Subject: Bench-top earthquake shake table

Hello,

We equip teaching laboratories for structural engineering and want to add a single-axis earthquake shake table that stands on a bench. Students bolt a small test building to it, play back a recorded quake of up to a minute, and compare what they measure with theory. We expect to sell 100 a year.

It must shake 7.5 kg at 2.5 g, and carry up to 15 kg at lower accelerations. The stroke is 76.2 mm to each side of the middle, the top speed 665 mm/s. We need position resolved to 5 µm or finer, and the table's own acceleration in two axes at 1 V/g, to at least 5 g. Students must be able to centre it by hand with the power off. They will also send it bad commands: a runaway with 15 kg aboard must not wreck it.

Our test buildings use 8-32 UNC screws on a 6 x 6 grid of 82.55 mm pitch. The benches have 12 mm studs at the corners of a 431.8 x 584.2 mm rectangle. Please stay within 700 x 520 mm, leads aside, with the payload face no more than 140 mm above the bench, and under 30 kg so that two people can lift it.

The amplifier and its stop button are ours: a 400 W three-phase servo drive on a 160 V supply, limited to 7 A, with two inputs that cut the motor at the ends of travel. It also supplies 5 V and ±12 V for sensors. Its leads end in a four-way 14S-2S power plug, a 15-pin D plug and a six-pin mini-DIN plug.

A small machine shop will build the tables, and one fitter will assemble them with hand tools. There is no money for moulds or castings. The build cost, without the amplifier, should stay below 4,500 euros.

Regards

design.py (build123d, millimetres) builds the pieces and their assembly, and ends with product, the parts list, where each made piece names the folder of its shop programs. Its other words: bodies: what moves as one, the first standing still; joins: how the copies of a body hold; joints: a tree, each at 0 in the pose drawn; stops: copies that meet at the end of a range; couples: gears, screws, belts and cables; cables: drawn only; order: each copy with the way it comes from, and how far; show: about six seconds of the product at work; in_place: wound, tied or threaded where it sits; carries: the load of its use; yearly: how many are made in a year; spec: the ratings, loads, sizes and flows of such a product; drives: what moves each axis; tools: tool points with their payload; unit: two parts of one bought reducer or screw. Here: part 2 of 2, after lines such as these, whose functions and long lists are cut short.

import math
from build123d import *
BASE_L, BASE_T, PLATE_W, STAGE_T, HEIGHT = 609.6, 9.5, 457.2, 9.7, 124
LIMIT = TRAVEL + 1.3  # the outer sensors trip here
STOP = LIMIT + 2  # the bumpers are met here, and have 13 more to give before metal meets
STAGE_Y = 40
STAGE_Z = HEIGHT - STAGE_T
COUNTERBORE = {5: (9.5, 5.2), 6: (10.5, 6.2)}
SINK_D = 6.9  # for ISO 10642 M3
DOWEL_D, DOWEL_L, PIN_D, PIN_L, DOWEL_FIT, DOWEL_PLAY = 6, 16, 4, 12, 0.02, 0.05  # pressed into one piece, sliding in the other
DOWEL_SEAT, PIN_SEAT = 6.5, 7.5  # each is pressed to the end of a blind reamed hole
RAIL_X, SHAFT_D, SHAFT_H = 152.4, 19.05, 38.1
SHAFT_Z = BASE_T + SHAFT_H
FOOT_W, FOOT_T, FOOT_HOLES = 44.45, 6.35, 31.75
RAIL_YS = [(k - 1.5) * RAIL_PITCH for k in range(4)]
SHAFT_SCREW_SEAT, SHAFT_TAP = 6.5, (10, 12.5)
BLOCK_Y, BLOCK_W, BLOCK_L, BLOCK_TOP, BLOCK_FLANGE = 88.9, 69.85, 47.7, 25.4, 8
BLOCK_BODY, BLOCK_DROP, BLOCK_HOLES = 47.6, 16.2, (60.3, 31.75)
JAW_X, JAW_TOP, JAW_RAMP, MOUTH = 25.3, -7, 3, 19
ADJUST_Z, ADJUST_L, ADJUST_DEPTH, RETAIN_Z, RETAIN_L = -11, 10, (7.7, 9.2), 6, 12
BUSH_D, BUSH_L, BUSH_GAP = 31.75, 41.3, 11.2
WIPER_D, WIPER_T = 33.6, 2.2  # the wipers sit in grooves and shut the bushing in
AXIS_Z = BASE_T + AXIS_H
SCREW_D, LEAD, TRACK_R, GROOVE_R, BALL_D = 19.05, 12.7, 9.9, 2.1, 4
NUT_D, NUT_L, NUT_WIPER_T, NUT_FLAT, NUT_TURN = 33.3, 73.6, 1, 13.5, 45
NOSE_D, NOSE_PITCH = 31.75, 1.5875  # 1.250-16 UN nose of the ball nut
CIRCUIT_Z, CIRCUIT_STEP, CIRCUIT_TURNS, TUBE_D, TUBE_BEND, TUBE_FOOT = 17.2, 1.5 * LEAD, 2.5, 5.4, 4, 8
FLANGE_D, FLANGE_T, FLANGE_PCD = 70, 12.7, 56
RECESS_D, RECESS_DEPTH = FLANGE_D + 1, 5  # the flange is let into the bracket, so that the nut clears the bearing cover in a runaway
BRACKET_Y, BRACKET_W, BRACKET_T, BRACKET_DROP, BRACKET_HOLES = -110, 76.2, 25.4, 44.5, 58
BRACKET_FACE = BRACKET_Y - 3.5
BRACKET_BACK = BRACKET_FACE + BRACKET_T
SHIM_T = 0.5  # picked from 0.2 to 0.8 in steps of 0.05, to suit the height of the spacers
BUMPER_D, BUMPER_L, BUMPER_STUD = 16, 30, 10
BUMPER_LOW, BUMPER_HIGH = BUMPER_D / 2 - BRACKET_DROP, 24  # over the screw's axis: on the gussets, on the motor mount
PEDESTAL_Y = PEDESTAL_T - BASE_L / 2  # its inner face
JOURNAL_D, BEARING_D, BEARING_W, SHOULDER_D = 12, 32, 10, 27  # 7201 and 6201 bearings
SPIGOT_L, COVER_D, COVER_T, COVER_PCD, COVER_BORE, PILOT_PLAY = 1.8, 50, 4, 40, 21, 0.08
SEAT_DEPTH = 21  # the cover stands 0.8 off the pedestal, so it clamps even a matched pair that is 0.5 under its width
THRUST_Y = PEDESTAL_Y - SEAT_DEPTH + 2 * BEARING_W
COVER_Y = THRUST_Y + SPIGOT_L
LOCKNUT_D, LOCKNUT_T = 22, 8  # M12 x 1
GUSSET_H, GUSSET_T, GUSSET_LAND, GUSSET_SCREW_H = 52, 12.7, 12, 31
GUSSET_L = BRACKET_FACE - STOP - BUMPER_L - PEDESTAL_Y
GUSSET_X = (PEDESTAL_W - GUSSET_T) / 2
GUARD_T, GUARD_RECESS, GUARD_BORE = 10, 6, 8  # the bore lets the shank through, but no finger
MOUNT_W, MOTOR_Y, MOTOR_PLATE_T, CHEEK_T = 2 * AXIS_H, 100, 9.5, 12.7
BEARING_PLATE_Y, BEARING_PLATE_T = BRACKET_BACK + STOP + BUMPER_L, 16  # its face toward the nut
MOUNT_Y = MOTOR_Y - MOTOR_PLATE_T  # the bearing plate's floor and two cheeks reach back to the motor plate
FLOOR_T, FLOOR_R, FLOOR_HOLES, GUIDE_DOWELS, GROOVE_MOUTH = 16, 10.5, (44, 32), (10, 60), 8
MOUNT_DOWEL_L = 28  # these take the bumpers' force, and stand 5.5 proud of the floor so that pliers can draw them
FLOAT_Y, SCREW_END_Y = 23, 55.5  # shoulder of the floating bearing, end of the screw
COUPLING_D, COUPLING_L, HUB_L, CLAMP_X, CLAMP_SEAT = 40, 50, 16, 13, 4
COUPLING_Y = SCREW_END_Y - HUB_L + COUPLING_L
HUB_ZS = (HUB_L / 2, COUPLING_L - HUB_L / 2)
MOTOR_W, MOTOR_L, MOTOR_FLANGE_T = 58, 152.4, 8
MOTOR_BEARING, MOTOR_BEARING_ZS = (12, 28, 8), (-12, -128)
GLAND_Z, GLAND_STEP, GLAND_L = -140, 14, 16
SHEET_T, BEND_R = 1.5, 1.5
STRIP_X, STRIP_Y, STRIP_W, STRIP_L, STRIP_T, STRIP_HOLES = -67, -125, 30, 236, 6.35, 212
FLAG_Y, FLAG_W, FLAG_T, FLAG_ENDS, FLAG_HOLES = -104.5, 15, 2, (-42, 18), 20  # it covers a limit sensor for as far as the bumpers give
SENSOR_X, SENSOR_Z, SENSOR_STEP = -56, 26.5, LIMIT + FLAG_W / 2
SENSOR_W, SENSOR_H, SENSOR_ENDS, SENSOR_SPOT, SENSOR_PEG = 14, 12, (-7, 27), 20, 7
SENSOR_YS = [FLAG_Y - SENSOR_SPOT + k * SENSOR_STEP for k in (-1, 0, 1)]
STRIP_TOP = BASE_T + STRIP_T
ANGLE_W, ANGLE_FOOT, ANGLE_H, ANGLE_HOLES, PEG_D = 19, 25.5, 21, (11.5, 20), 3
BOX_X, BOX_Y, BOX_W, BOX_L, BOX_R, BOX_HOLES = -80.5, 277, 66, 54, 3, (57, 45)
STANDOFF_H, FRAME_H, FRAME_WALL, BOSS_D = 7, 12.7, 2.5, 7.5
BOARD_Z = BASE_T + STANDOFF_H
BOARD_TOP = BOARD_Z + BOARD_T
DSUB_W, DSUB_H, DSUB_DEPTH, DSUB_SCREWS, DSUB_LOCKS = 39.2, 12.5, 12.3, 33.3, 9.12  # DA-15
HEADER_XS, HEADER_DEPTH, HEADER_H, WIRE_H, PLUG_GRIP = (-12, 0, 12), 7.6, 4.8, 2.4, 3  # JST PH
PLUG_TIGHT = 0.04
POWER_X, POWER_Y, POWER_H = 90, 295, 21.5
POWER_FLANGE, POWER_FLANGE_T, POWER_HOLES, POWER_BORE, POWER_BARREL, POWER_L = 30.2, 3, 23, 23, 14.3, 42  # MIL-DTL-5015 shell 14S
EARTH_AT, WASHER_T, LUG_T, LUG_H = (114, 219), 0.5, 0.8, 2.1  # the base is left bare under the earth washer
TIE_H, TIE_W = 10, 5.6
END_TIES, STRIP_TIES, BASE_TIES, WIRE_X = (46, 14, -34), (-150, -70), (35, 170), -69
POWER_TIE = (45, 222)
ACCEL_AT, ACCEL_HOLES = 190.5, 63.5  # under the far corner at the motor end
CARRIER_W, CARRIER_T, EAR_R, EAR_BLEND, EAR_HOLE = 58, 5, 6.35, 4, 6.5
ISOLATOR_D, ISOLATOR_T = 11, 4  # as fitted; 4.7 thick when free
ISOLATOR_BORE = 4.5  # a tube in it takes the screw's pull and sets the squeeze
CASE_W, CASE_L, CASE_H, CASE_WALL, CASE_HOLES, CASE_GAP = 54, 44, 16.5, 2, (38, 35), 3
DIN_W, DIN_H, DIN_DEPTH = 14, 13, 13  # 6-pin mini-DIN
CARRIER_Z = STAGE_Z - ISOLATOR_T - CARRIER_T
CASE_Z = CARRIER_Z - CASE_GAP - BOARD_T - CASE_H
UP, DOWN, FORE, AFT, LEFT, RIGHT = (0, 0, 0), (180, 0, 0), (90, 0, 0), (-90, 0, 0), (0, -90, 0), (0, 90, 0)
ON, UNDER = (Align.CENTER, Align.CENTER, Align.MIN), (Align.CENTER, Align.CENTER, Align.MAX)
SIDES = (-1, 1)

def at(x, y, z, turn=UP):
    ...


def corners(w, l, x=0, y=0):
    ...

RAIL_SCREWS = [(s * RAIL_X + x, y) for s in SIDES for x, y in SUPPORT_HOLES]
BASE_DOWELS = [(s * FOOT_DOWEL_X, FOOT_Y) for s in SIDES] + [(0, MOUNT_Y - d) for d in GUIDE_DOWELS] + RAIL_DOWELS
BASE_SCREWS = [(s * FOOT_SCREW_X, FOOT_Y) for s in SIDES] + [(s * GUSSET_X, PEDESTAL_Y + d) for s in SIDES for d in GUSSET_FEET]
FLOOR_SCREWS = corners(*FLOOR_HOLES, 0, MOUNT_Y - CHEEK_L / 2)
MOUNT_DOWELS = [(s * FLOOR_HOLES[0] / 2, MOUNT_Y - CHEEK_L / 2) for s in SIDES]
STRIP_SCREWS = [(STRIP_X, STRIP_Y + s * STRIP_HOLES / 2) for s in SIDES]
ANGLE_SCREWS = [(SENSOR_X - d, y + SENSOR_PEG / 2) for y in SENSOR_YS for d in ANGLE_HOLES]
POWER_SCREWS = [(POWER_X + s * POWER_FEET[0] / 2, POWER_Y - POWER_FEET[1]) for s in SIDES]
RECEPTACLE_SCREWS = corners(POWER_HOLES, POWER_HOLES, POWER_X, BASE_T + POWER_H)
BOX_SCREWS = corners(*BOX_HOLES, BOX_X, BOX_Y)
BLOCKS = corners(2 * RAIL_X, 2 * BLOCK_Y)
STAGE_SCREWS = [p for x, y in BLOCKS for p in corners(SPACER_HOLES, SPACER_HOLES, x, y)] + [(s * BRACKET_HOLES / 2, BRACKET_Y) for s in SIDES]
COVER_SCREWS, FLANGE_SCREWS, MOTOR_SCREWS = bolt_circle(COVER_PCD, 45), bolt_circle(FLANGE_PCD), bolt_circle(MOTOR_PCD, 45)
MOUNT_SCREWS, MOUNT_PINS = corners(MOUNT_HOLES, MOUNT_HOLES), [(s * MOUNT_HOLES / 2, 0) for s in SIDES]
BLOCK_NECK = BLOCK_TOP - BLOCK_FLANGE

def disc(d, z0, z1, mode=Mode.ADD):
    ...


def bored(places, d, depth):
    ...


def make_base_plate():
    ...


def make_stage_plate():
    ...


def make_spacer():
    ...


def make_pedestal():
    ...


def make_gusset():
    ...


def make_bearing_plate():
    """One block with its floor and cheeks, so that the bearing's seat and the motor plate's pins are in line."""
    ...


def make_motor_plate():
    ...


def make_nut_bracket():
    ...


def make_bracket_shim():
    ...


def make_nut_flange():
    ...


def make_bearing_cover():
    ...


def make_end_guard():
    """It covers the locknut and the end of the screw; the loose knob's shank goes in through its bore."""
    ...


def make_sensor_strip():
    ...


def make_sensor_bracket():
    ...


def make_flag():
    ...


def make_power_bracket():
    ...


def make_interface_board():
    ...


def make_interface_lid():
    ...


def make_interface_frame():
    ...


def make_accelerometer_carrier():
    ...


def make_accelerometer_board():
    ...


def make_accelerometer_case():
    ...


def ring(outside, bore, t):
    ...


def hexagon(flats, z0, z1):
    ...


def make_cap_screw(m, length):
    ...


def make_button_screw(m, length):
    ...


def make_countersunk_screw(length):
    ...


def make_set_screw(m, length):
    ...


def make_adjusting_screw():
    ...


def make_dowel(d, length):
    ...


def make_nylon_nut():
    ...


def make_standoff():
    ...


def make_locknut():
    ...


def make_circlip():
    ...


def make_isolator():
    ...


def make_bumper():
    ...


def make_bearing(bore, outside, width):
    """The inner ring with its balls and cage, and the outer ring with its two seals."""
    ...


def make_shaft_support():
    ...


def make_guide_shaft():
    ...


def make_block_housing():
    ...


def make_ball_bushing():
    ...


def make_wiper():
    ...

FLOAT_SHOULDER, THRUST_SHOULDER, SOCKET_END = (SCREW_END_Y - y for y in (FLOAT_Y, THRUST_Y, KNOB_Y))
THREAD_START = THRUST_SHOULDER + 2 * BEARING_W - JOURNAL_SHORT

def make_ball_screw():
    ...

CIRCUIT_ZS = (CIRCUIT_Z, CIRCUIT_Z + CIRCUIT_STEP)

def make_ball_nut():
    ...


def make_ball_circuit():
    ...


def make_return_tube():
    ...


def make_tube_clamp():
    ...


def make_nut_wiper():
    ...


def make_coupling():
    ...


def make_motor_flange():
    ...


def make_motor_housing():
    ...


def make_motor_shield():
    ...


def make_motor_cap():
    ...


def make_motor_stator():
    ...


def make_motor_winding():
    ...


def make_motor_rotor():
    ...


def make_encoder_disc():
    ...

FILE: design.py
def make_encoder_head():
    with BuildPart() as head:  # board with the read fork and three Hall sensors
        disc(42, -135.6, -134)
        disc(10, -MOTOR_L, 0, Mode.SUBTRACT)
        with Locations((0, 0, -134)):
            with PolarLocations(18, 3, 60):
                Cylinder(2, 2, align=ON)
            with PolarLocations(7.5, 3):
                Box(2, 3, 1.5, align=ON)
        with Locations((15, 0, -135.6)):
            Box(9, 11, 8, align=UNDER)
        disc(32, -141.2, -138.8, Mode.SUBTRACT)
    return head.part


def make_gland():
    with BuildPart() as gland:  # M8
        disc(8, -4, 0)
        disc(10, 0, GLAND_L)
        fillet(gland.edges().sort_by(Axis.Z)[-1], 2)
        add(hexagon(11, 0, 3))
        add(hexagon(11, 7, 13))
        disc(5.2, -4, GLAND_L, Mode.SUBTRACT)
    return gland.part


# ---- Bought: sensors, plugs and ties. A socket's mouth lies in XZ and looks to +y.
def header_width(pins):
    return 2 * pins + 1.9


def plug_tongue(pins, tight=0):
    """The part of a plug that goes into its socket, with the key on top."""
    with BuildPart() as tongue:
        with BuildSketch(Plane.XZ):
            Rectangle(header_width(pins) - 1.6 + tight, 3.4 + tight)
            with Locations((0, 1.7)):
                Rectangle(1.6, 0.7)
        extrude(amount=5)
    return tongue.part


def make_plug(pins):
    with BuildPart() as plug:
        add(plug_tongue(pins, PLUG_TIGHT))
        Box(header_width(pins), PLUG_GRIP, 4.4, align=(Align.CENTER, Align.MIN, Align.CENTER))
    return plug.part


def make_header(pins):
    with BuildPart() as header:
        Box(header_width(pins), HEADER_DEPTH, HEADER_H, align=(Align.CENTER, Align.MAX, Align.CENTER))
        add(plug_tongue(pins), mode=Mode.SUBTRACT)
    return header.part


def make_sensor():
    with BuildPart() as sensor:  # its back lies in YZ; it looks to +x
        with Locations((0, SENSOR_ENDS[0], 0)):
            Box(SENSOR_W, SENSOR_ENDS[1] - SENSOR_ENDS[0], SENSOR_H, align=(Align.MIN, Align.MIN, Align.CENTER))
        fillet(sensor.edges().filter_by(Axis.Y), 1.5)
        with Locations(at(0, SENSOR_PEG, 0, LEFT)):
            Cylinder(PEG_D / 2 - 0.1, SHEET_T, align=ON)
        bored([at(0, 0, 0, LEFT)], 3, 9)
        bored([at(SENSOR_W, SENSOR_SPOT, 0, RIGHT)], 7, 0.2)
        with Locations((SENSOR_W / 2, SENSOR_ENDS[1], 0)):
            add(plug_tongue(3), mode=Mode.SUBTRACT)
    return sensor.part


def make_d_socket():
    with BuildPart() as socket:
        Box(DSUB_W, DSUB_DEPTH, DSUB_H, align=(Align.CENTER, Align.MAX, Align.CENTER))
        with BuildSketch(Plane.XZ) as shell:
            Trapezoid(25.4, 7.9, 80, rotation=180)
            fillet(shell.vertices(), 2.4)
        extrude(amount=-6.2)
        pins = [at((k - (count - 1) / 2) * 2.77, 6.2, z, AFT) for count, z in ((8, 1.42), (7, -1.42)) for k in range(count)]
        bored(pins, 1.1, 5)
        with Locations(*[at(s * DSUB_SCREWS / 2, 0, 0, AFT) for s in SIDES]):
            add(hexagon(4.8, 0, 5))
            Cylinder(1.4, 5, align=ON, mode=Mode.SUBTRACT)
    return socket.part


def make_din_socket():
    with BuildPart() as socket:
        Box(DIN_W, DIN_DEPTH, DIN_H, align=(Align.CENTER, Align.MAX, Align.CENTER))
        with Locations(at(0, 0, 0, FORE)):
            add(ring(9.8, 8, 8))
            Box(1.6, 2.6, 6, align=ON, mode=Mode.SUBTRACT)
        bored([at(s * x, 0, z, AFT) for s in SIDES for x, z in ((2, 2), (3, 0), (1.3, -2.5))], 0.9, 6)
    return socket.part


def make_power_receptacle():
    with BuildPart() as shell:  # the flange's front is z = 0; the mating barrel, 7/8-20 UNEF, points to +z
        with BuildSketch():
            RectangleRounded(POWER_FLANGE, POWER_FLANGE, 3)
        extrude(amount=-POWER_FLANGE_T)
        for d, z0, z1 in ((22.2, 0, POWER_BARREL), (21, -7, 0), (25, -19, -7), (22, -28, -19), (14, -POWER_L, -28)):
            disc(d, z0, z1)
        with Locations((0, 0, 2 - POWER_L)):  # cable clamp
            Box(26, 7, 7, align=ON)
        with Locations(*[at(s * 10, 0, 5.5 - POWER_L, FORE) for s in SIDES]):
            Cylinder(2.5, 11)
        disc(17.5, 1, POWER_BARREL, Mode.SUBTRACT)
        with Locations((0, 0, 1)):
            with PolarLocations(4, 4, 45):
                Cylinder(0.8, 8, align=ON)
            with Locations((0, -8.5)):  # key
                Box(2, 2, POWER_BARREL - 1, align=ON)
        disc(9, -POWER_L, -28, Mode.SUBTRACT)
        bored([at(x, y, 0) for x, y in corners(POWER_HOLES, POWER_HOLES)], 3.2, POWER_FLANGE_T)
    return shell.part


def make_earth_lug():
    with BuildPart() as lug:
        disc(8, 0, LUG_T)
        with Locations((-6, 0, 0)):
            Box(10, 3.6, LUG_T, align=ON)
        with Locations(at(-7, 0, LUG_H, LEFT)):
            add(ring(4, 2.2, 7))
        disc(4.3, 0, 1, Mode.SUBTRACT)
    return lug.part


def make_earth_washer():
    with BuildPart() as washer:  # DIN 6798 A, pressed flat
        add(ring(8, 4.3, WASHER_T))
        with PolarLocations(4, 11):
            Box(2, 0.4, WASHER_T, align=ON, mode=Mode.SUBTRACT)
    return washer.part


def make_tie_mount():
    with BuildPart() as mount:  # the cable runs along x
        with BuildSketch():
            RectangleRounded(19, 19, 1.5)
        extrude(amount=2)
        with BuildSketch(Plane.XZ):
            Trapezoid(17, TIE_H - TIE_W / 2, 65, align=(Align.CENTER, Align.MIN))
            with Locations((0, 4)):
                Rectangle(3.2, 2, mode=Mode.SUBTRACT)
        extrude(amount=TIE_W / 2, both=True)
    return mount.part


def make_cable_tie():
    with BuildPart() as tie:
        with BuildSketch(Plane.YZ):
            with Locations((0, TIE_H)):
                Circle(TIE_W / 2 + 1)
                Rectangle(TIE_W + 2, 6, align=(Align.CENTER, Align.MAX))
                Circle(TIE_W / 2, mode=Mode.SUBTRACT)
                Rectangle(TIE_W, 5, align=(Align.CENTER, Align.MAX), mode=Mode.SUBTRACT)
        extrude(amount=1.25, both=True)
        with Locations((0, 0, TIE_H + TIE_W / 2 + 0.3)):
            Box(4.5, 4.5, 3.5, align=ON)
    return tie.part


# ---- Places
NUT_Y = STAGE_Y + BRACKET_FACE + RECESS_DEPTH  # where the flange lies on the bracket
SCREW_TURN = (NUT_TURN - 360 * (CIRCUIT_Z + SCREW_END_Y - NUT_Y) / LEAD) % 180  # its grooves meet the nut's
SINK = (SINK_D - 6.72) / 2  # countersunk heads lie this far under the face
WIRE_Z = BOARD_TOP + WIRE_H


def on_axis(y, turn=FORE):
    return at(0, y, AXIS_Z, turn)


if __name__ == "__main__":
    blocks = [at(x, STAGE_Y + y, SHAFT_Z, (0, 0, 180 * (x < 0))) for x, y in BLOCKS]
    screw_at, nut_at, motor_at = on_axis(SCREW_END_Y) * Rot(Z=SCREW_TURN), on_axis(NUT_Y) * Rot(Z=NUT_TURN), on_axis(MOTOR_Y)
    cover_at = on_axis(COVER_Y, AFT)
    accel_at = Pos(ACCEL_AT, STAGE_Y + ACCEL_AT)
    ears, case_screws = corners(ACCEL_HOLES, ACCEL_HOLES), corners(*CASE_HOLES)
    ties = ([at(x, BOX_Y, BASE_T) for x in END_TIES] + [at(WIRE_X, y, STRIP_TOP, (0, 0, 90)) for y in STRIP_TIES]
            + [at(WIRE_X, y, BASE_T, (0, 0, 90)) for y in BASE_TIES] + [at(*POWER_TIE, BASE_T)])
    edgewise = Rot(Z=-90) * Rot(X=90)  # a plate's x points to -y, its y up

    support, shaft, housing, spacer = make_shaft_support(), make_guide_shaft(), make_block_housing(), make_spacer()
    bushing, wiper, gusset, bumper = make_ball_bushing(), make_wiper(), make_gusset(), make_bumper()
    balls, tube, gland, isolator = make_ball_circuit(), make_return_tube(), make_gland(), make_isolator()
    sensor, angle, standoff, mount, tie = make_sensor(), make_sensor_bracket(), make_standoff(), make_tie_mount(), make_cable_tie()
    inner, outer = make_bearing(JOURNAL_D, BEARING_D, BEARING_W)
    motor_inner, motor_outer = make_bearing(*MOTOR_BEARING)
    cap = {size: make_cap_screw(*size) for size in ((3, 6), (3, 25), (4, 12), (4, 14), (4, 16), (5, 14), (5, 16), (5, 30), (6, 16), (6, 25))}
    button = {size: make_button_screw(*size) for size in ((3, 8), (3, 10), (3, RETAIN_L), (3, 20), (4, 8))}
    sunk_short, sunk_middle, sunk_long, nylon_nut = make_countersunk_screw(12), make_countersunk_screw(16), make_countersunk_screw(30), make_nylon_nut()
    dowel, mount_dowel, pin, adjuster = make_dowel(DOWEL_D, DOWEL_L), make_dowel(DOWEL_D, MOUNT_DOWEL_L), make_dowel(PIN_D, PIN_L), make_adjusting_screw()
    header, plug, washer, distance = make_header(3), make_plug(3), ring(7, 3.2, WASHER_T), ring(6, 3.2, CASE_GAP)
    isolator_tube = ring(ISOLATOR_BORE, 3.2, CARRIER_T + 2 * ISOLATOR_T)

    assembly = Compound(children=[
        at(0, 0, 0) * make_base_plate(),  # Base plate-1
        *[at(s * RAIL_X, 0, BASE_T) * support for s in SIDES],  # Shaft support
        *[at(s * RAIL_X, 0, SHAFT_Z) * shaft for s in SIDES],  # Guide shaft
        *[at(s * RAIL_X, y, BASE_T + SHAFT_SCREW_SEAT, DOWN) * cap[5, 30] for s in SIDES for y in RAIL_YS],  # Shaft screw
        *[at(x, y, BASE_T + FOOT_T) * cap[5, 14] for x, y in RAIL_SCREWS],  # Rail screw
        *[at(x, y, BASE_T - DOWEL_SEAT) * dowel for x, y in BASE_DOWELS],  # Dowel
        *[at(x, y, COUNTERBORE[6][1], DOWN) * cap[6, 16] for x, y in BASE_SCREWS],  # Base screw

        on_axis(PEDESTAL_Y) * make_pedestal(),  # Pedestal-1
        *[at(s * GUSSET_X - GUSSET_T / 2, PEDESTAL_Y, BASE_T, (0, 0, 180)) * edgewise * gusset for s in SIDES],  # Gusset
        *[at(s * GUSSET_X, COUNTERBORE[5][1] - BASE_L / 2, BASE_T + GUSSET_SCREW_H, FORE) * cap[5, 30] for s in SIDES],  # Gusset screw
        *[on_axis(THRUST_Y - k * BEARING_W) * inner for k in range(2)],  # Thrust bearing inner
        *[on_axis(THRUST_Y - k * BEARING_W) * outer for k in range(2)],  # Thrust bearing outer
        cover_at * make_bearing_cover(),  # Bearing cover-1
        *[cover_at * Pos(x, y, COVER_T - SINK) * sunk_short for x, y in COVER_SCREWS],  # Cover screw
        *[at(s * GUSSET_X, PEDESTAL_Y + GUSSET_L, AXIS_Z + BUMPER_LOW, AFT) * bumper for s in SIDES],  # Bumper
        screw_at * make_ball_screw(),  # Ball screw-1
        on_axis(PEDESTAL_Y - SEAT_DEPTH) * make_locknut(),  # Locknut-1
        on_axis(-BASE_L / 2) * make_end_guard(),  # End guard-1
        *[on_axis(-BASE_L / 2) * Pos(x, y, GUARD_T - SINK) * sunk_middle for x, y in COVER_SCREWS],  # Guard screw

        on_axis(MOUNT_Y) * make_bearing_plate(),  # Bearing plate-1
        *[at(x, y, BASE_T + FLOOR_T) * cap[6, 25] for x, y in FLOOR_SCREWS],  # Mount screw
        *[at(x, y, BASE_T - DOWEL_SEAT) * mount_dowel for x, y in MOUNT_DOWELS],  # Mount dowel
        *[at(s * GUSSET_X, BEARING_PLATE_Y, AXIS_Z + BUMPER_HIGH, FORE) * bumper for s in SIDES],  # Bumper
        on_axis(FLOAT_Y, AFT) * inner,  # Floating bearing inner-1
        on_axis(FLOAT_Y, AFT) * outer,  # Floating bearing outer-1
        on_axis(FLOAT_Y + BEARING_W, AFT) * make_circlip(),  # Circlip-1
        *[on_axis(MOUNT_Y - PIN_SEAT, AFT) * Pos(x, y) * pin for x, y in MOUNT_PINS],  # Cheek pin
        motor_at * make_motor_plate(),  # Motor plate-1
        *[on_axis(MOTOR_Y - COUNTERBORE[5][1], AFT) * Pos(x, y) * cap[5, 16] for x, y in MOUNT_SCREWS],  # Motor plate screw
        on_axis(COUPLING_Y) * make_coupling(),  # Coupling-1
        *[at(CLAMP_X, COUPLING_Y - z, AXIS_Z + CLAMP_SEAT) * cap[4, 12] for z in HUB_ZS],  # Coupling screw
        motor_at * make_motor_flange(),  # Motor flange-1
        motor_at * make_motor_housing(),  # Motor housing-1
        motor_at * make_motor_shield(),  # Motor shield-1
        motor_at * make_motor_cap(),  # Motor cap-1
        motor_at * make_motor_stator(),  # Motor stator-1
        motor_at * make_motor_winding(),  # Motor winding-1
        motor_at * make_motor_rotor(),  # Motor rotor-1
        *[motor_at * Pos(0, 0, z) * motor_inner for z in MOTOR_BEARING_ZS],  # Motor bearing inner
        *[motor_at * Pos(0, 0, z) * motor_outer for z in MOTOR_BEARING_ZS],  # Motor bearing outer
        motor_at * make_encoder_disc(),  # Encoder disc-1
        motor_at * make_encoder_head(),  # Encoder head-1
        *[motor_at * at(-MOTOR_W / 2, s * GLAND_STEP / 2, GLAND_Z, LEFT) * gland for s in SIDES],  # Gland
        *[motor_at * at(x, y, -MOTOR_FLANGE_T, DOWN) * cap[4, 16] for x, y in MOTOR_SCREWS],  # Motor screw

        at(0, STAGE_Y, STAGE_Z) * make_stage_plate(),  # Stage plate-1
        *[at(x, STAGE_Y + y, HEIGHT - COUNTERBORE[6][1]) * cap[6, 16] for x, y in STAGE_SCREWS],  # Stage screw
        *[place * Pos(0, 0, BLOCK_TOP) * spacer for place in blocks],  # Spacer
        *[place * housing for place in blocks],  # Block housing
        *[place * bushing for place in blocks],  # Ball bushing
        *[place * Pos(0, s * (BUSH_L + WIPER_T) / 2) * wiper for place in blocks for s in SIDES],  # Wiper
        *[place * at(JAW_X - ADJUST_DEPTH[1] + ADJUST_L, 0, ADJUST_Z, RIGHT) * adjuster for place in blocks],  # Adjusting screw
        *[place * at(BLOCK_BODY / 2, 0, RETAIN_Z, RIGHT) * button[3, RETAIN_L] for place in blocks],  # Retaining screw
        *[place * at(x, y, BLOCK_NECK, DOWN) * cap[4, 16] for place in blocks for x, y in corners(*BLOCK_HOLES)],  # Block screw
        on_axis(STAGE_Y + BRACKET_BACK) * make_nut_bracket(),  # Nut bracket-1
        at(0, STAGE_Y + BRACKET_Y, STAGE_Z - SHIM_T - DOWEL_SEAT) * dowel,  # Dowel-9
        at(0, STAGE_Y + BRACKET_Y, STAGE_Z - SHIM_T) * make_bracket_shim(),  # Bracket shim-1
        on_axis(NUT_Y) * make_nut_flange(),  # Nut flange-1
        *[on_axis(NUT_Y - FLANGE_T) * Pos(x, y) * cap[6, 25] for x, y in FLANGE_SCREWS],  # Flange screw
        on_axis(NUT_Y) * Rot(Z=45) * at(NOSE_D / 2 + 8, 0, FLANGE_T / 2, RIGHT) * make_set_screw(5, 8),  # Flange set screw-1
        nut_at * make_ball_nut(),  # Ball nut-1
        *[nut_at * Pos(0, 0, z) * balls for z in CIRCUIT_ZS],  # Ball circuit
        *[nut_at * Pos(0, 0, z) * tube for z in CIRCUIT_ZS],  # Return tube
        nut_at * make_tube_clamp(),  # Tube clamp-1
        nut_at * Pos(0, 0, NUT_L - NUT_WIPER_T) * make_nut_wiper(),  # Nut wiper-1
        at(-BRACKET_W / 2, STAGE_Y + FLAG_Y, AXIS_Z) * edgewise * make_flag(),  # Flag-1
        *[at(-BRACKET_W / 2 - FLAG_T, STAGE_Y + FLAG_Y, AXIS_Z + s * FLAG_HOLES / 2, LEFT) * button[4, 8] for s in SIDES],  # Flag screw

        at(STRIP_X, STRIP_Y, BASE_T) * make_sensor_strip(),  # Sensor strip-1
        *[at(x, y, STRIP_TOP) * cap[4, 14] for x, y in STRIP_SCREWS],  # Strip screw
        *[at(SENSOR_X, y + SENSOR_PEG / 2, STRIP_TOP, (0, 0, -90)) * angle for y in SENSOR_YS],  # Sensor bracket
        *[at(x, y, STRIP_TOP + SHEET_T) * cap[3, 6] for x, y in ANGLE_SCREWS],  # Bracket screw
        *[at(SENSOR_X, y, SENSOR_Z) * sensor for y in SENSOR_YS],  # Proximity sensor
        *[at(SENSOR_X - SHEET_T, y, SENSOR_Z, LEFT) * button[3, 8] for y in SENSOR_YS],  # Sensor screw
        *[at(SENSOR_X + SENSOR_W / 2, y + SENSOR_ENDS[1], SENSOR_Z) * plug for y in SENSOR_YS],  # Sensor plug
        *[at(x, y, BASE_T) * standoff for x, y in BOX_SCREWS],  # Standoff
        at(BOX_X, BOX_Y, BOARD_Z) * make_interface_board(),  # Interface board-1
        at(BOX_X, BOX_Y + BOX_L / 2, BOARD_TOP + DSUB_H / 2) * make_d_socket(),  # D socket-1
        at(BOX_X + BOX_W / 2, BOX_Y, WIRE_Z, (0, 0, -90)) * make_header(12),  # Feedback header-1
        at(BOX_X + BOX_W / 2, BOX_Y, WIRE_Z, (0, 0, -90)) * make_plug(12),  # Feedback plug-1
        *[at(BOX_X + x, BOX_Y - BOX_L / 2, WIRE_Z, (0, 0, 180)) * header for x in HEADER_XS],  # Sensor header
        *[at(BOX_X + x, BOX_Y - BOX_L / 2, WIRE_Z, (0, 0, 180)) * plug for x in HEADER_XS],  # Sensor plug
        at(BOX_X, BOX_Y, BOARD_TOP) * make_interface_frame(),  # Interface frame-1
        at(BOX_X, BOX_Y, BOARD_TOP + FRAME_H) * make_interface_lid(),  # Interface lid-1
        *[at(x, y, BOARD_TOP + FRAME_H + SHEET_T) * button[3, 20] for x, y in BOX_SCREWS],  # Lid screw
        at(POWER_X, POWER_Y, BASE_T) * make_power_bracket(),  # Power bracket-1
        *[at(x, y, BASE_T + SHEET_T) * button[4, 8] for x, y in POWER_SCREWS],  # Power bracket screw
        at(POWER_X, POWER_Y - SHEET_T, BASE_T + POWER_H, AFT) * make_power_receptacle(),  # Power receptacle-1
        *[at(x, POWER_Y, z, AFT) * button[3, 10] for x, z in RECEPTACLE_SCREWS],  # Receptacle screw
        *[at(x, POWER_Y - SHEET_T - POWER_FLANGE_T, z, FORE) * nylon_nut for x, z in RECEPTACLE_SCREWS],  # Receptacle nut
        at(*EARTH_AT, BASE_T) * make_earth_washer(),  # Earth washer-1
        at(*EARTH_AT, BASE_T + WASHER_T) * make_earth_lug(),  # Earth lug-1
        at(*EARTH_AT, BASE_T + WASHER_T + LUG_T) * button[4, 8],  # Earth screw-1
        *[place * mount for place in ties],  # Tie mount
        *[place * tie for place in ties],  # Cable tie

        accel_at * Pos(0, 0, CARRIER_Z) * make_accelerometer_carrier(),  # Accelerometer carrier-1
        *[accel_at * at(x, y, z, way) * isolator for z, way in ((CARRIER_Z + CARRIER_T, UP), (CARRIER_Z, DOWN)) for x, y in ears],  # Isolator
        *[accel_at * at(x, y, STAGE_Z, DOWN) * isolator_tube for x, y in ears],  # Isolator tube
        *[accel_at * Pos(x, y, HEIGHT - SINK) * sunk_long for x, y in ears],  # Carrier screw
        *[accel_at * at(x, y, CARRIER_Z - ISOLATOR_T, DOWN) * washer for x, y in ears],  # Carrier washer
        *[accel_at * at(x, y, CARRIER_Z - ISOLATOR_T - WASHER_T, DOWN) * nylon_nut for x, y in ears],  # Carrier nut
        *[accel_at * at(x, y, CARRIER_Z, DOWN) * distance for x, y in case_screws],  # Board spacer
        accel_at * at(0, 0, CARRIER_Z - CASE_GAP, DOWN) * make_accelerometer_board(),  # Accelerometer board-1
        accel_at * at(CASE_W / 2, 0, CASE_Z + CASE_H - DIN_H / 2, (180, 0, -90)) * make_din_socket(),  # DIN socket-1
        accel_at * Pos(0, 0, CASE_Z) * make_accelerometer_case(),  # Accelerometer case-1
        *[accel_at * at(x, y, CASE_Z, DOWN) * cap[3, 25] for x, y in case_screws],  # Case screw
    ])


# ---- The product
def copies(name, last, first=1):
    return [f"{name}-{k}" for k in range(first, last + 1)]


def made(folder, material, finish, **more):
    return {"folder": folder, "material": material, "finish": finish, **more}


def bought(name, finish, grams, **more):
    return {"bought": name, "finish": finish, "grams": grams, **more}


def thread(male, d, pitch, start, end):
    return {"male": male, "d": d, "pitch": pitch, "from": start, "to": end}


def put(names, way=None, travel=40):
    step = {"put": [names] if isinstance(names, str) else names}
    return {**step, "from": way, "travel": travel} if way else step


ALUMINIUM, BLACK, RED, SILVER = "aluminium 6061-T6", "#17171a anodised aluminium", "#d22a1e anodised aluminium", "aluminium"
MOTOR = "brushless servo motor 400 W 0.36 Nm/A, 58 mm frame, with 2048-line encoder and Hall sensors"
BALL_SCREW = "ball screw 19.05 x 12.7 lead with preloaded nut, 12 kN, ends machined, one with a 6 mm hexagon socket"
THRUST = "sealed angular contact ball bearing 7201 B-2RS 12x32x10, of a pair matched back to back with light preload"
FLOATING = "sealed deep groove ball bearing 6201-2RS 12x32x10"
RAIL = "linear shaft 3/4 x 24 inch, 1060 steel hardened and ground, assembled on its aluminium support rail"
PILLOW_BLOCK = "open linear ball bushing pillow block 3/4 inch, sealed and adjustable"
ABOVE, BELOW, KNOB_END, MOTOR_END, NEAR_SIDE, FAR_SIDE = [0, 0, 1], [0, 0, -1], [0, -1, 0], [0, 1, 0], [-1, 0, 0], [1, 0, 0]
NUT_SET = ["Ball nut-1", *copies("Ball circuit", 2), *copies("Return tube", 2), "Tube clamp-1", "Nut wiper-1"]
ROTOR_SET = ["Motor rotor-1", "Encoder disc-1", *copies("Motor bearing inner", 2)]
STATOR_SET = ["Motor flange-1", "Motor housing-1", "Motor shield-1", "Motor cap-1", "Motor stator-1", "Motor winding-1", "Encoder head-1", *copies("Motor bearing outer", 2)]


def rail_step(k):
    return put([f"Shaft support-{k}", f"Guide shaft-{k}", *copies("Shaft screw", 4 * k, 4 * k - 3)], ABOVE, 120)


def block_steps(k):
    unit = [*[f"{name}-{k}" for name in ("Block housing", "Ball bushing", "Retaining screw", "Adjusting screw")], *copies("Wiper", 2 * k, 2 * k - 1)]
    return [{"group": f"block {k}", "steps": [put(unit), put(f"Spacer-{k}", ABOVE), put(copies("Block screw", 4 * k, 4 * k - 3), BELOW, 60)]},
            put(f"@block {k}", KNOB_END, 480)]


def sensor_lead(k):
    """From sensor k through the ties to its header; the three leads lie in a triangle."""
    dx, dz = ((-1.25, -0.75), (0, 1.45), (1.25, -0.75))[k]
    return {"d": 2.4, "finish": "#c8321e plastic", "through": [
        ["base", [SENSOR_X + SENSOR_W / 2, SENSOR_YS[k] + SENSOR_ENDS[1] + PLUG_GRIP, SENSOR_Z], MOTOR_END],
        *[["base", [WIRE_X + dx, y, STRIP_TOP + TIE_H + dz], MOTOR_END] for y in (*STRIP_TIES, STRIP_SCREWS[1][1])[k:] if k < 2],
        *[["base", [WIRE_X + dx, y, BASE_T + TIE_H + dz], MOTOR_END] for y in BASE_TIES],
        ["base", [BOX_X + HEADER_XS[k], BOX_Y - BOX_L / 2 - PLUG_GRIP, WIRE_Z], MOTOR_END]]}


GLAND_X, GLAND_Y = -MOTOR_W / 2 - GLAND_L, MOTOR_Y - GLAND_Z
POWER_BACK = POWER_Y - SHEET_T - POWER_L
PEAK_THRUST, STOP_FORCE = 1120, 4650  # N
QUAKE = (0, 12, -20, 34, -48, 66, -70, 52, -30, 41, -22, 13, -6, 0)  # mm from the middle

product = {
    "name": "Single-axis earthquake shake table",
    "yearly": 100,
    "pieces": {
        "Base plate": made("base_plate", ALUMINIUM, BLACK),
        "Stage plate": made("stage_plate", ALUMINIUM, BLACK),
        "Spacer": made("spacer", ALUMINIUM, RED),
        "Pedestal": made("pedestal", ALUMINIUM, BLACK),
        "Gusset": made("gusset", ALUMINIUM, BLACK),
        "Bearing cover": made("bearing_cover", ALUMINIUM, BLACK),
        "End guard": made("end_guard", ALUMINIUM, RED),
        "Bearing plate": made("bearing_plate", ALUMINIUM, BLACK),
        "Motor plate": made("motor_plate", ALUMINIUM, BLACK),
        "Nut bracket": made("nut_bracket", ALUMINIUM, BLACK),
        "Bracket shim": made("bracket_shim", "stainless steel 304", "stainless steel"),
        "Nut flange": made("nut_flange", "steel C45", "blackened steel"),
        "Flag": made("flag", "steel DC01", "blackened steel"),
        "Sensor strip": made("sensor_strip", ALUMINIUM, BLACK),
        "Sensor bracket": made("sensor_bracket", "structural steel S355", "blackened steel"),
        "Power bracket": made("power_bracket", "structural steel S355", "blackened steel"),
        "Interface board": made("interface_board", "FR4", "green plastic"),
        "Interface frame": made("interface_frame", "PA12", "black plastic"),
        "Interface lid": made("interface_lid", "aluminium 5052-H32", BLACK),
        "Accelerometer carrier": made("accelerometer_carrier", ALUMINIUM, SILVER),
        "Accelerometer board": made("accelerometer_board", "FR4", "green plastic"),
        "Accelerometer case": made("accelerometer_case", "PA12", "black plastic"),

        "Shaft support": bought(RAIL, SILVER, 875, material="aluminium 6063-T6"),
        "Guide shaft": bought(RAIL, "polished steel", 1355, material="hardened shaft steel"),
        "Shaft screw": bought(RAIL, "stainless steel", 6),
        "Block housing": bought(PILLOW_BLOCK, SILVER, 170, material=ALUMINIUM,
                                threads=[thread(False, 5, 0.8, [JAW_X, 0, ADJUST_Z], [JAW_X - ADJUST_DEPTH[0], 0, ADJUST_Z]),
                                         thread(False, 3, 0.5, [BLOCK_BODY / 2, 0, RETAIN_Z], [BUSH_D / 2, 0, RETAIN_Z])]),
        "Ball bushing": bought(PILLOW_BLOCK, "black plastic", 50),
        "Wiper": bought(PILLOW_BLOCK, "black rubber", 3, material="rubber NBR"),
        "Retaining screw": bought(PILLOW_BLOCK, "stainless steel", 0.8, threads=[thread(True, 3, 0.5, [0, 0, 0], [0, 0, -RETAIN_L])]),
        "Adjusting screw": bought(PILLOW_BLOCK, "blackened steel", 1, threads=[thread(True, 5, 0.8, [0, 0, 0], [0, 0, 2.5 - ADJUST_L])]),
        "Ball screw": bought(BALL_SCREW, "blackened steel", 610, material="steel",
                             threads=[thread(True, JOURNAL_D, 1, [0, 0, THREAD_START], [0, 0, SOCKET_END])]),
        "Ball nut": bought(BALL_SCREW, "blackened steel", 260, material="steel", threads=[thread(True, NOSE_D, NOSE_PITCH, [0, 0, FLANGE_T], [0, 0, 0])]),
        "Ball circuit": bought(BALL_SCREW, "chrome", 11),
        "Return tube": bought(BALL_SCREW, "blackened steel", 3.7),
        "Tube clamp": bought(BALL_SCREW, "blackened steel", 15),
        "Nut wiper": bought(BALL_SCREW, "steel", 7),
        "Motor flange": bought(MOTOR, "black paint", 105),
        "Motor housing": bought(MOTOR, "black paint", 215),
        "Motor shield": bought(MOTOR, "black paint", 75),
        "Motor cap": bought(MOTOR, "black paint", 45,
                            threads=[thread(False, 8, 1.25, [-MOTOR_W / 2, s * GLAND_STEP / 2, GLAND_Z], [4.5 - MOTOR_W / 2, s * GLAND_STEP / 2, GLAND_Z]) for s in SIDES]),
        "Motor stator": bought(MOTOR, "steel", 510),
        "Motor winding": bought(MOTOR, "copper", 270),
        "Motor rotor": bought(MOTOR, "steel", 420),
        "Motor bearing inner": bought(MOTOR, "steel", 10),
        "Motor bearing outer": bought(MOTOR, "steel", 11),
        "Encoder disc": bought(MOTOR, "chrome", 3),
        "Encoder head": bought(MOTOR, "green plastic", 8),
        "Gland": bought("cable gland M8 nickel-plated brass", "chrome", 7, threads=[thread(True, 8, 1.25, [0, 0, 0], [0, 0, -4])]),
        "Coupling": bought("bellows coupling 40 x 50, clamp hubs 9 and 10, 10 Nm", SILVER, 120,
                           threads=[thread(False, 4, 0.7, [CLAMP_X, -0.5, z], [CLAMP_X, -11, z]) for z in HUB_ZS]),
        "Thrust bearing inner": bought(THRUST, "steel", 17),
        "Thrust bearing outer": bought(THRUST, "steel", 20),
        "Floating bearing inner": bought(FLOATING, "steel", 17),
        "Floating bearing outer": bought(FLOATING, "steel", 20),
        "Locknut": bought("self-locking slotted shaft nut M12x1", "blackened steel", 14, threads=[thread(False, JOURNAL_D, 1, [0, 0, 0], [0, 0, LOCKNUT_T])]),
        "Circlip": bought("circlip DIN 471 12x1", "blackened steel", 0.6, flexible=True),
        "Bumper": bought("polyurethane buffer 16 x 30, 90 Shore A, with M5 x 10 stud", "black rubber", 11, material="TPU",
                         threads=[thread(True, 5, 0.8, [0, 0, 0], [0, 0, -BUMPER_STUD])]),
        "Proximity sensor": bought("inductive proximity sensor 5 V 10 mA NPN, 4 mm range", "black plastic", 10, threads=[thread(False, 3, 0.5, [0, 0, 0], [9, 0, 0])]),
        "Sensor plug": bought("JST PHR-3 plug", "white plastic", 0.3),
        "Sensor header": bought("JST S3B-PH-K header", "white plastic", 0.3),
        "Feedback plug": bought("JST PHR-12 plug", "white plastic", 1),
        "Feedback header": bought("JST S12B-PH-K header", "white plastic", 1),
        "D socket": bought("D-sub DA-15 socket, right angle, with jack screws", "zinc steel", 12),
        "DIN socket": bought("mini-DIN 6 socket, right angle, shielded", "zinc steel", 4),

        "Power receptacle": bought("wall receptacle MS3100 14S-2P, 4 pins 13 A, with cable clamp", "#6b6648 paint", 45),
        "Earth lug": bought("ring terminal M4", "zinc steel", 1),
        "Earth washer": bought("serrated lock washer DIN 6798 A 4.3", "zinc steel", 0.1),
        "Tie mount": bought("self-adhesive cable tie mount 19 x 19", "black plastic", 1.2, material="PA6"),
        "Cable tie": bought("cable tie 2.5", "black plastic", 0.2, material="PA6", flexible=True),
        "Isolator": bought("rubber isolator bush 11 x 6.5 x 4.5", "black rubber", 0.5, material="rubber NBR"),
        "Isolator tube": bought("brass spacer tube 4.5 x 3.2 x 13", "brass", 0.9),
        "Board spacer": bought("nylon spacer 6 x 3.2 x 3", "white plastic", 0.1),
        "Standoff": bought("hexagon standoff M3 x 7 male-female", "zinc steel", 1.5,
                           threads=[thread(True, 3, 0.5, [0, 0, 0], [0, 0, -6]), thread(False, 3, 0.5, [0, 0, STANDOFF_H], [0, 0, 1.5])]),
        # Class 8.8, tightened to 8 kN, so that the bracket stays on its heel in a run into the lower bumpers
        "Stage screw": {"bought": "ISO4762 M6x16", "finish": "zinc steel"},
        **{name: {"bought": standard, "finish": "stainless steel"} for name, standard in {
            "Rail screw": "ISO4762 M5x14", "Base screw": "ISO4762 M6x16", "Gusset screw": "ISO4762 M5x30",
            "Cover screw": "ISO10642 M3x12", "Guard screw": "ISO10642 M3x16", "Mount screw": "ISO4762 M6x25", "Motor plate screw": "ISO4762 M5x16",
            "Coupling screw": "ISO4762 M4x12", "Motor screw": "ISO4762 M4x16",
            "Block screw": "ISO4762 M4x16", "Flange screw": "ISO4762 M6x25", "Flange set screw": "ISO4026 M5x8",
            "Flag screw": "ISO7380 M4x8", "Strip screw": "ISO4762 M4x14", "Bracket screw": "ISO4762 M3x6", "Sensor screw": "ISO7380 M3x8",
            "Lid screw": "ISO7380 M3x20", "Power bracket screw": "ISO7380 M4x8", "Receptacle screw": "ISO7380 M3x10", "Receptacle nut": "ISO10511 M3",
            "Earth screw": "ISO7380 M4x8", "Carrier screw": "ISO10642 M3x30", "Carrier washer": "ISO7089 M3", "Carrier nut": "ISO10511 M3", "Case screw": "ISO4762 M3x25",
            "Dowel": "ISO2338 6x16", "Mount dowel": "ISO2338 6x28", "Cheek pin": "ISO2338 4x12"}.items()},
    },
    "bodies": {
        "base": ["Base plate-1"],
        "stage": ["Stage plate-1", *copies("Stage screw", 18), *copies("Block screw", 16), *copies("Wiper", 8), *copies("Isolator", 8),
                  *[c for name in ("Spacer", "Block housing", "Ball bushing", "Adjusting screw", "Retaining screw", "Flange screw",
                                   "Isolator tube", "Carrier screw", "Carrier washer", "Carrier nut", "Board spacer", "Case screw") for c in copies(name, 4)],
                  "Nut bracket-1", "Dowel-9", "Bracket shim-1", "Nut flange-1", "Flange set screw-1", *NUT_SET, "Flag-1", *copies("Flag screw", 2),
                  "Accelerometer carrier-1", "Accelerometer board-1", "DIN socket-1", "Accelerometer case-1"],
        "spindle": ["Ball screw-1", "Locknut-1", *copies("Thrust bearing inner", 2), "Floating bearing inner-1",
                    "Circlip-1", "Coupling-1", *copies("Coupling screw", 2), *ROTOR_SET],
    },
    # Every screw without a locknut or lock washer goes in with medium thread-locker, which is not listed as a join
    "joins": [
        *[[dowel, "Base plate-1", "press"] for dowel in copies("Dowel", 8) + copies("Mount dowel", 2)], ["Dowel-9", "Nut bracket-1", "press"],
        *[[pin, "Bearing plate-1", "press"] for pin in copies("Cheek pin", 2)],
        *[[race, "Ball screw-1", "press"] for race in (*copies("Thrust bearing inner", 2), "Floating bearing inner-1")],
        ["Nut wiper-1", "Ball nut-1", "press"], ["Circlip-1", "Ball screw-1", "snap"], ["Coupling-1", "Ball screw-1", "clamp"], ["Coupling-1", "Motor rotor-1", "clamp"],
        *[[socket, "Interface board-1", "solder"] for socket in ("D socket-1", "Feedback header-1", *copies("Sensor header", 3))],
        ["DIN socket-1", "Accelerometer board-1", "solder"],
        # The plugs are pushed in by hand and held by their contacts' springs and a friction rib
        ["Feedback plug-1", "Feedback header-1", "press"],
        *[[plug, socket, "press"] for plug, socket in zip(copies("Sensor plug", 6), copies("Proximity sensor", 3) + copies("Sensor header", 3))],
        # The mounts stick by their own adhesive pads, and each tie closes on its own ratchet
        *[[f"Tie mount-{k}", "Sensor strip-1" if k in (4, 5) else "Base plate-1", "glue"] for k in range(1, 9)],
        *[[f"Cable tie-{k}", f"Tie mount-{k}", "tie"] for k in range(1, 9)],
    ],
    "joints": [
        {"name": "shake", "type": "slide", "on": "base", "moves": "stage", "at": [-RAIL_X, STAGE_Y, SHAFT_Z], "axis": [0, 1, 0], "range": [-STOP - STAGE_Y, STOP - STAGE_Y]},
        {"name": "screw turn", "type": "hinge", "on": "base", "moves": "spindle", "at": [0, PEDESTAL_Y, AXIS_Z], "axis": [0, 1, 0]},
    ],
    "couples": [{"follows": "screw turn", "drive": "shake", "ratio": -360 / LEAD, "between": ["Ball screw-1", "Ball nut-1"], "unit": True}],
    "stops": [{"joint": "shake", "at": -STOP - STAGE_Y, "between": ["Nut bracket-1", "Bumper-1"]},
              {"joint": "shake", "at": STOP - STAGE_Y, "between": ["Nut bracket-1", "Bumper-3"]}],
    # 0.36 N m/A through a 12.7 lead at 90% is 160 N an ampere: 600 N at the continuous 3.75 A (400 W at 600 mm/s), 1120 N at the amplifier's 7 A limit.
    # At 2.5 g, stage and payload (16.4 kg) ask 400 N and the turning parts (24 kg at this lead) 590 N: 990 N, or 6.2 A.
    # The coupling's 10 N m is 1.85 times what the motor's own limit of 15 A gives.
    "drives": [{"joint": "shake", "by": ["Motor stator-1", "Motor rotor-1"], "rated": 600, "peak": PEAK_THRUST, "speed": 665, "brake": False}],
    "tools": [{"on": "Stage plate-1", "at": [0, STAGE_Y, HEIGHT], "payload_kg": 7.5}],
    "carries": [{"on": ["Stage plate-1"], "newtons": 150}],
    # The amplifier, with the mains and their fuse, stands in a cabinet of its own; its stop button and the two limit inputs cut the motor's current there.
    # Motor rail: amplifier, three PWM phases from 160 V, 3.75 A continuous, limited to 7 A -> power receptacle A, B, C (13 A) -> 4 x 0.5 mm2 lead -> upper gland.
    # Earth: power receptacle D -> motor frame through that lead, and -> earth lug on the base.
    # 5 V rail: amplifier, 0.3 A -> D socket -> interface board -> encoder, Hall sensors and proximity sensors.
    # Encoder A, B, Z and Hall U, V, W: lower gland -> shielded feedback lead -> feedback header -> D socket -> amplifier.
    # Limit, home and limit sensors: one three-core lead each -> sensor headers, with pull-ups and filters -> D socket -> amplifier.
    # +-12 V rail: amplifier, 50 mA -> mini-DIN socket on the stage -> accelerometer, whose two signals return through the same socket.
    # That lead comes with the amplifier, and hangs sideways from the stage in a free loop.
    "cables": [
        {"d": 5, "finish": "black rubber", "through": [
            ["base", [GLAND_X + GLAND_L, GLAND_Y, AXIS_Z + GLAND_STEP / 2], NEAR_SIDE], ["base", [GLAND_X, GLAND_Y, AXIS_Z + GLAND_STEP / 2], NEAR_SIDE],
            ["base", [-64, 233, 46], [0, -0.3, -1]], ["base", [-44, 227, 24], FAR_SIDE], ["base", [*POWER_TIE, BASE_T + TIE_H], FAR_SIDE],
            ["base", [POWER_X - 1.5, POWER_BACK, BASE_T + POWER_H], MOTOR_END], ["base", [POWER_X - 1.5, POWER_BACK + 14, BASE_T + POWER_H], MOTOR_END]]},
        {"d": 5, "finish": "black rubber", "through": [
            ["base", [GLAND_X + GLAND_L, GLAND_Y, AXIS_Z - GLAND_STEP / 2], NEAR_SIDE], ["base", [GLAND_X, GLAND_Y, AXIS_Z - GLAND_STEP / 2], NEAR_SIDE],
            ["base", [-62, 241, 36], BELOW], ["base", [-45, 242, BASE_T + TIE_H], FAR_SIDE], ["base", [END_TIES[0], 242, BASE_T + TIE_H], FAR_SIDE],
            ["base", [END_TIES[0] + 19, 260, BASE_T + TIE_H], MOTOR_END], *[["base", [x, BOX_Y, BASE_T + TIE_H], NEAR_SIDE] for x in END_TIES],
            ["base", [BOX_X + BOX_W / 2 + PLUG_GRIP, BOX_Y, WIRE_Z], NEAR_SIDE]]},
        {"d": 2, "finish": "#7fae2a plastic", "through": [
            ["base", [POWER_X + 2.5, POWER_BACK + 14, BASE_T + POWER_H], KNOB_END], ["base", [POWER_X + 2.5, POWER_BACK, BASE_T + POWER_H], KNOB_END],
            ["base", [POWER_X - 1, 231, 19], [0, -1, -0.8]], ["base", [EARTH_AT[0] - 14, EARTH_AT[1], BASE_T + WASHER_T + LUG_H], FAR_SIDE]]},
        *[sensor_lead(k) for k in range(3)],
    ],
    "order": [
        put("Base plate-1"), put(copies("Dowel", 8), ABOVE),
        {"group": "pedestal", "steps": [
            put("Pedestal-1"), *[put([f"Thrust bearing inner-{k}", f"Thrust bearing outer-{k}"], MOTOR_END) for k in (2, 1)],
            put("Bearing cover-1", MOTOR_END), put(copies("Cover screw", 4), MOTOR_END),
            put(copies("Gusset", 2), MOTOR_END), put(copies("Gusset screw", 2), KNOB_END), put(copies("Bumper", 2), MOTOR_END)]},
        # The only screws from below go into the bare base, with its end over the bench's edge; it is never turned over.
        put("@pedestal", ABOVE), put(copies("Base screw", 6), BELOW),
        {"group": "screw", "steps": [
            put(["Ball screw-1", *NUT_SET]), put("Nut flange-1", MOTOR_END, 170), put("Flange set screw-1", [1, 0, 1]),
            put("Nut bracket-1", MOTOR_END, 160), put(copies("Flange screw", 4), KNOB_END, 100), put("Dowel-9", ABOVE),
            put("Flag-1", NEAR_SIDE), put(copies("Flag screw", 2), NEAR_SIDE),
            put(["Floating bearing inner-1", "Floating bearing outer-1"], MOTOR_END, 50), put("Circlip-1", MOTOR_END)]},
        # A sleeve through the pedestal backs the inner rings while the journal goes in; the locknut then closes the pair to its preload.
        {"put": ["@screw"], "path": [[0, 50, 0], [0, 0, 120]]}, put("Locknut-1", KNOB_END),
        put("End guard-1", KNOB_END), put(copies("Guard screw", 4), KNOB_END),
        {"group": "mount", "steps": [put("Bearing plate-1"), put(copies("Cheek pin", 2), MOTOR_END), put(copies("Bumper", 4, 3), KNOB_END)]},
        put("@mount", MOTOR_END, 100), put(copies("Mount screw", 4), ABOVE, 120), put(copies("Mount dowel", 2), ABOVE, 120), put("Coupling-1", MOTOR_END, 60),
        put("Motor plate-1", MOTOR_END), put(copies("Motor plate screw", 4), MOTOR_END),
        # The motor comes with its glands and leads fitted, and the coupling with its screws
        {"group": "motor", "steps": [put(STATOR_SET + ROTOR_SET), put(copies("Gland", 2), NEAR_SIDE)]},
        put("@motor", MOTOR_END), put(copies("Motor screw", 4), MOTOR_END, 170), put(copies("Coupling screw", 2), ABOVE, 70),
        put("Sensor strip-1", ABOVE, 120), put(copies("Strip screw", 2), ABOVE),
        *[step for k in (1, 2, 3) for step in (
            {"group": f"sensor {k}", "steps": [put(f"Sensor bracket-{k}"), put(f"Proximity sensor-{k}", FAR_SIDE), put(f"Sensor screw-{k}", NEAR_SIDE), put(f"Sensor plug-{k}", MOTOR_END)]},
            put(f"@sensor {k}", ABOVE, 110))],
        put(copies("Bracket screw", 6), ABOVE), put(copies("Standoff", 4), ABOVE),
        {"group": "interface", "steps": [put("Interface board-1"), put(["D socket-1", "Feedback header-1", *copies("Sensor header", 3)], ABOVE)]},
        put("@interface", ABOVE), put("Interface frame-1", ABOVE), put("Interface lid-1", ABOVE), put(copies("Lid screw", 4), ABOVE),
        put("Feedback plug-1", FAR_SIDE, 15), put(copies("Sensor plug", 6, 4), KNOB_END, 15),
        put(["Power bracket-1", "Earth washer-1"], ABOVE), put("Earth lug-1", ABOVE), put([*copies("Power bracket screw", 2), "Earth screw-1"], ABOVE),
        put("Power receptacle-1", KNOB_END), put(copies("Receptacle screw", 4), MOTOR_END), put(copies("Receptacle nut", 4), KNOB_END, 50),
        put(copies("Tie mount", 8), ABOVE), {"put": copies("Cable tie", 8), "in_place": "tied"},
        # Each rail is pushed against its two dowels and tightened for good before the blocks go on.
        rail_step(1), rail_step(2), put(copies("Rail screw", 16), ABOVE, 70),
        *[step for k in (2, 1, 4, 3) for step in block_steps(k)], put("Bracket shim-1", ABOVE),
        {"group": "top", "steps": [
            {"group": "accelerometer", "steps": [
                put("Accelerometer carrier-1"), put(copies("Board spacer", 4), BELOW),
                {"group": "sensing board", "steps": [put("Accelerometer board-1"), put("DIN socket-1", BELOW)]}, put("@sensing board", BELOW),
                put("Accelerometer case-1", BELOW), put(copies("Case screw", 4), BELOW),
                put(copies("Isolator", 4), ABOVE), put(copies("Isolator", 8, 5), BELOW), put(copies("Isolator tube", 4), ABOVE)]},
            put("Stage plate-1"), put("@accelerometer", BELOW), put(copies("Carrier screw", 4), ABOVE),
            put(copies("Carrier washer", 4), BELOW), put(copies("Carrier nut", 4), BELOW)]},
        # The bracket's dowel places the stage, and the spacers settle in its clearance holes; all is tightened from above.
        put("@top", ABOVE, 60), put(copies("Stage screw", 18), ABOVE),
    ],
    "show": [{"move": {"shake": LIMIT - STAGE_Y}, "seconds": 0.5}, {"move": {"shake": -LIMIT - STAGE_Y}, "seconds": 1.3},
             *[{"move": {"shake": y - STAGE_Y}, "seconds": 0.32} for y in QUAKE]],
    "spec": {"grams": 27200, "size": [PLATE_W, None, HEIGHT], "watts": 400,
             "loads": [{"on": "Stage plate-1", "newtons": PEAK_THRUST, "way": [0, 1, 0], "at": [0, STAGE_Y, HEIGHT]},
                       {"on": "Nut bracket-1", "newtons": STOP_FORCE, "way": MOTOR_END, "at": [0, STAGE_Y + BRACKET_FACE, AXIS_Z + BUMPER_LOW]},
                       {"on": "Bearing plate-1", "newtons": STOP_FORCE, "way": MOTOR_END, "at": [0, BEARING_PLATE_Y, AXIS_Z + BUMPER_HIGH]}]},
}
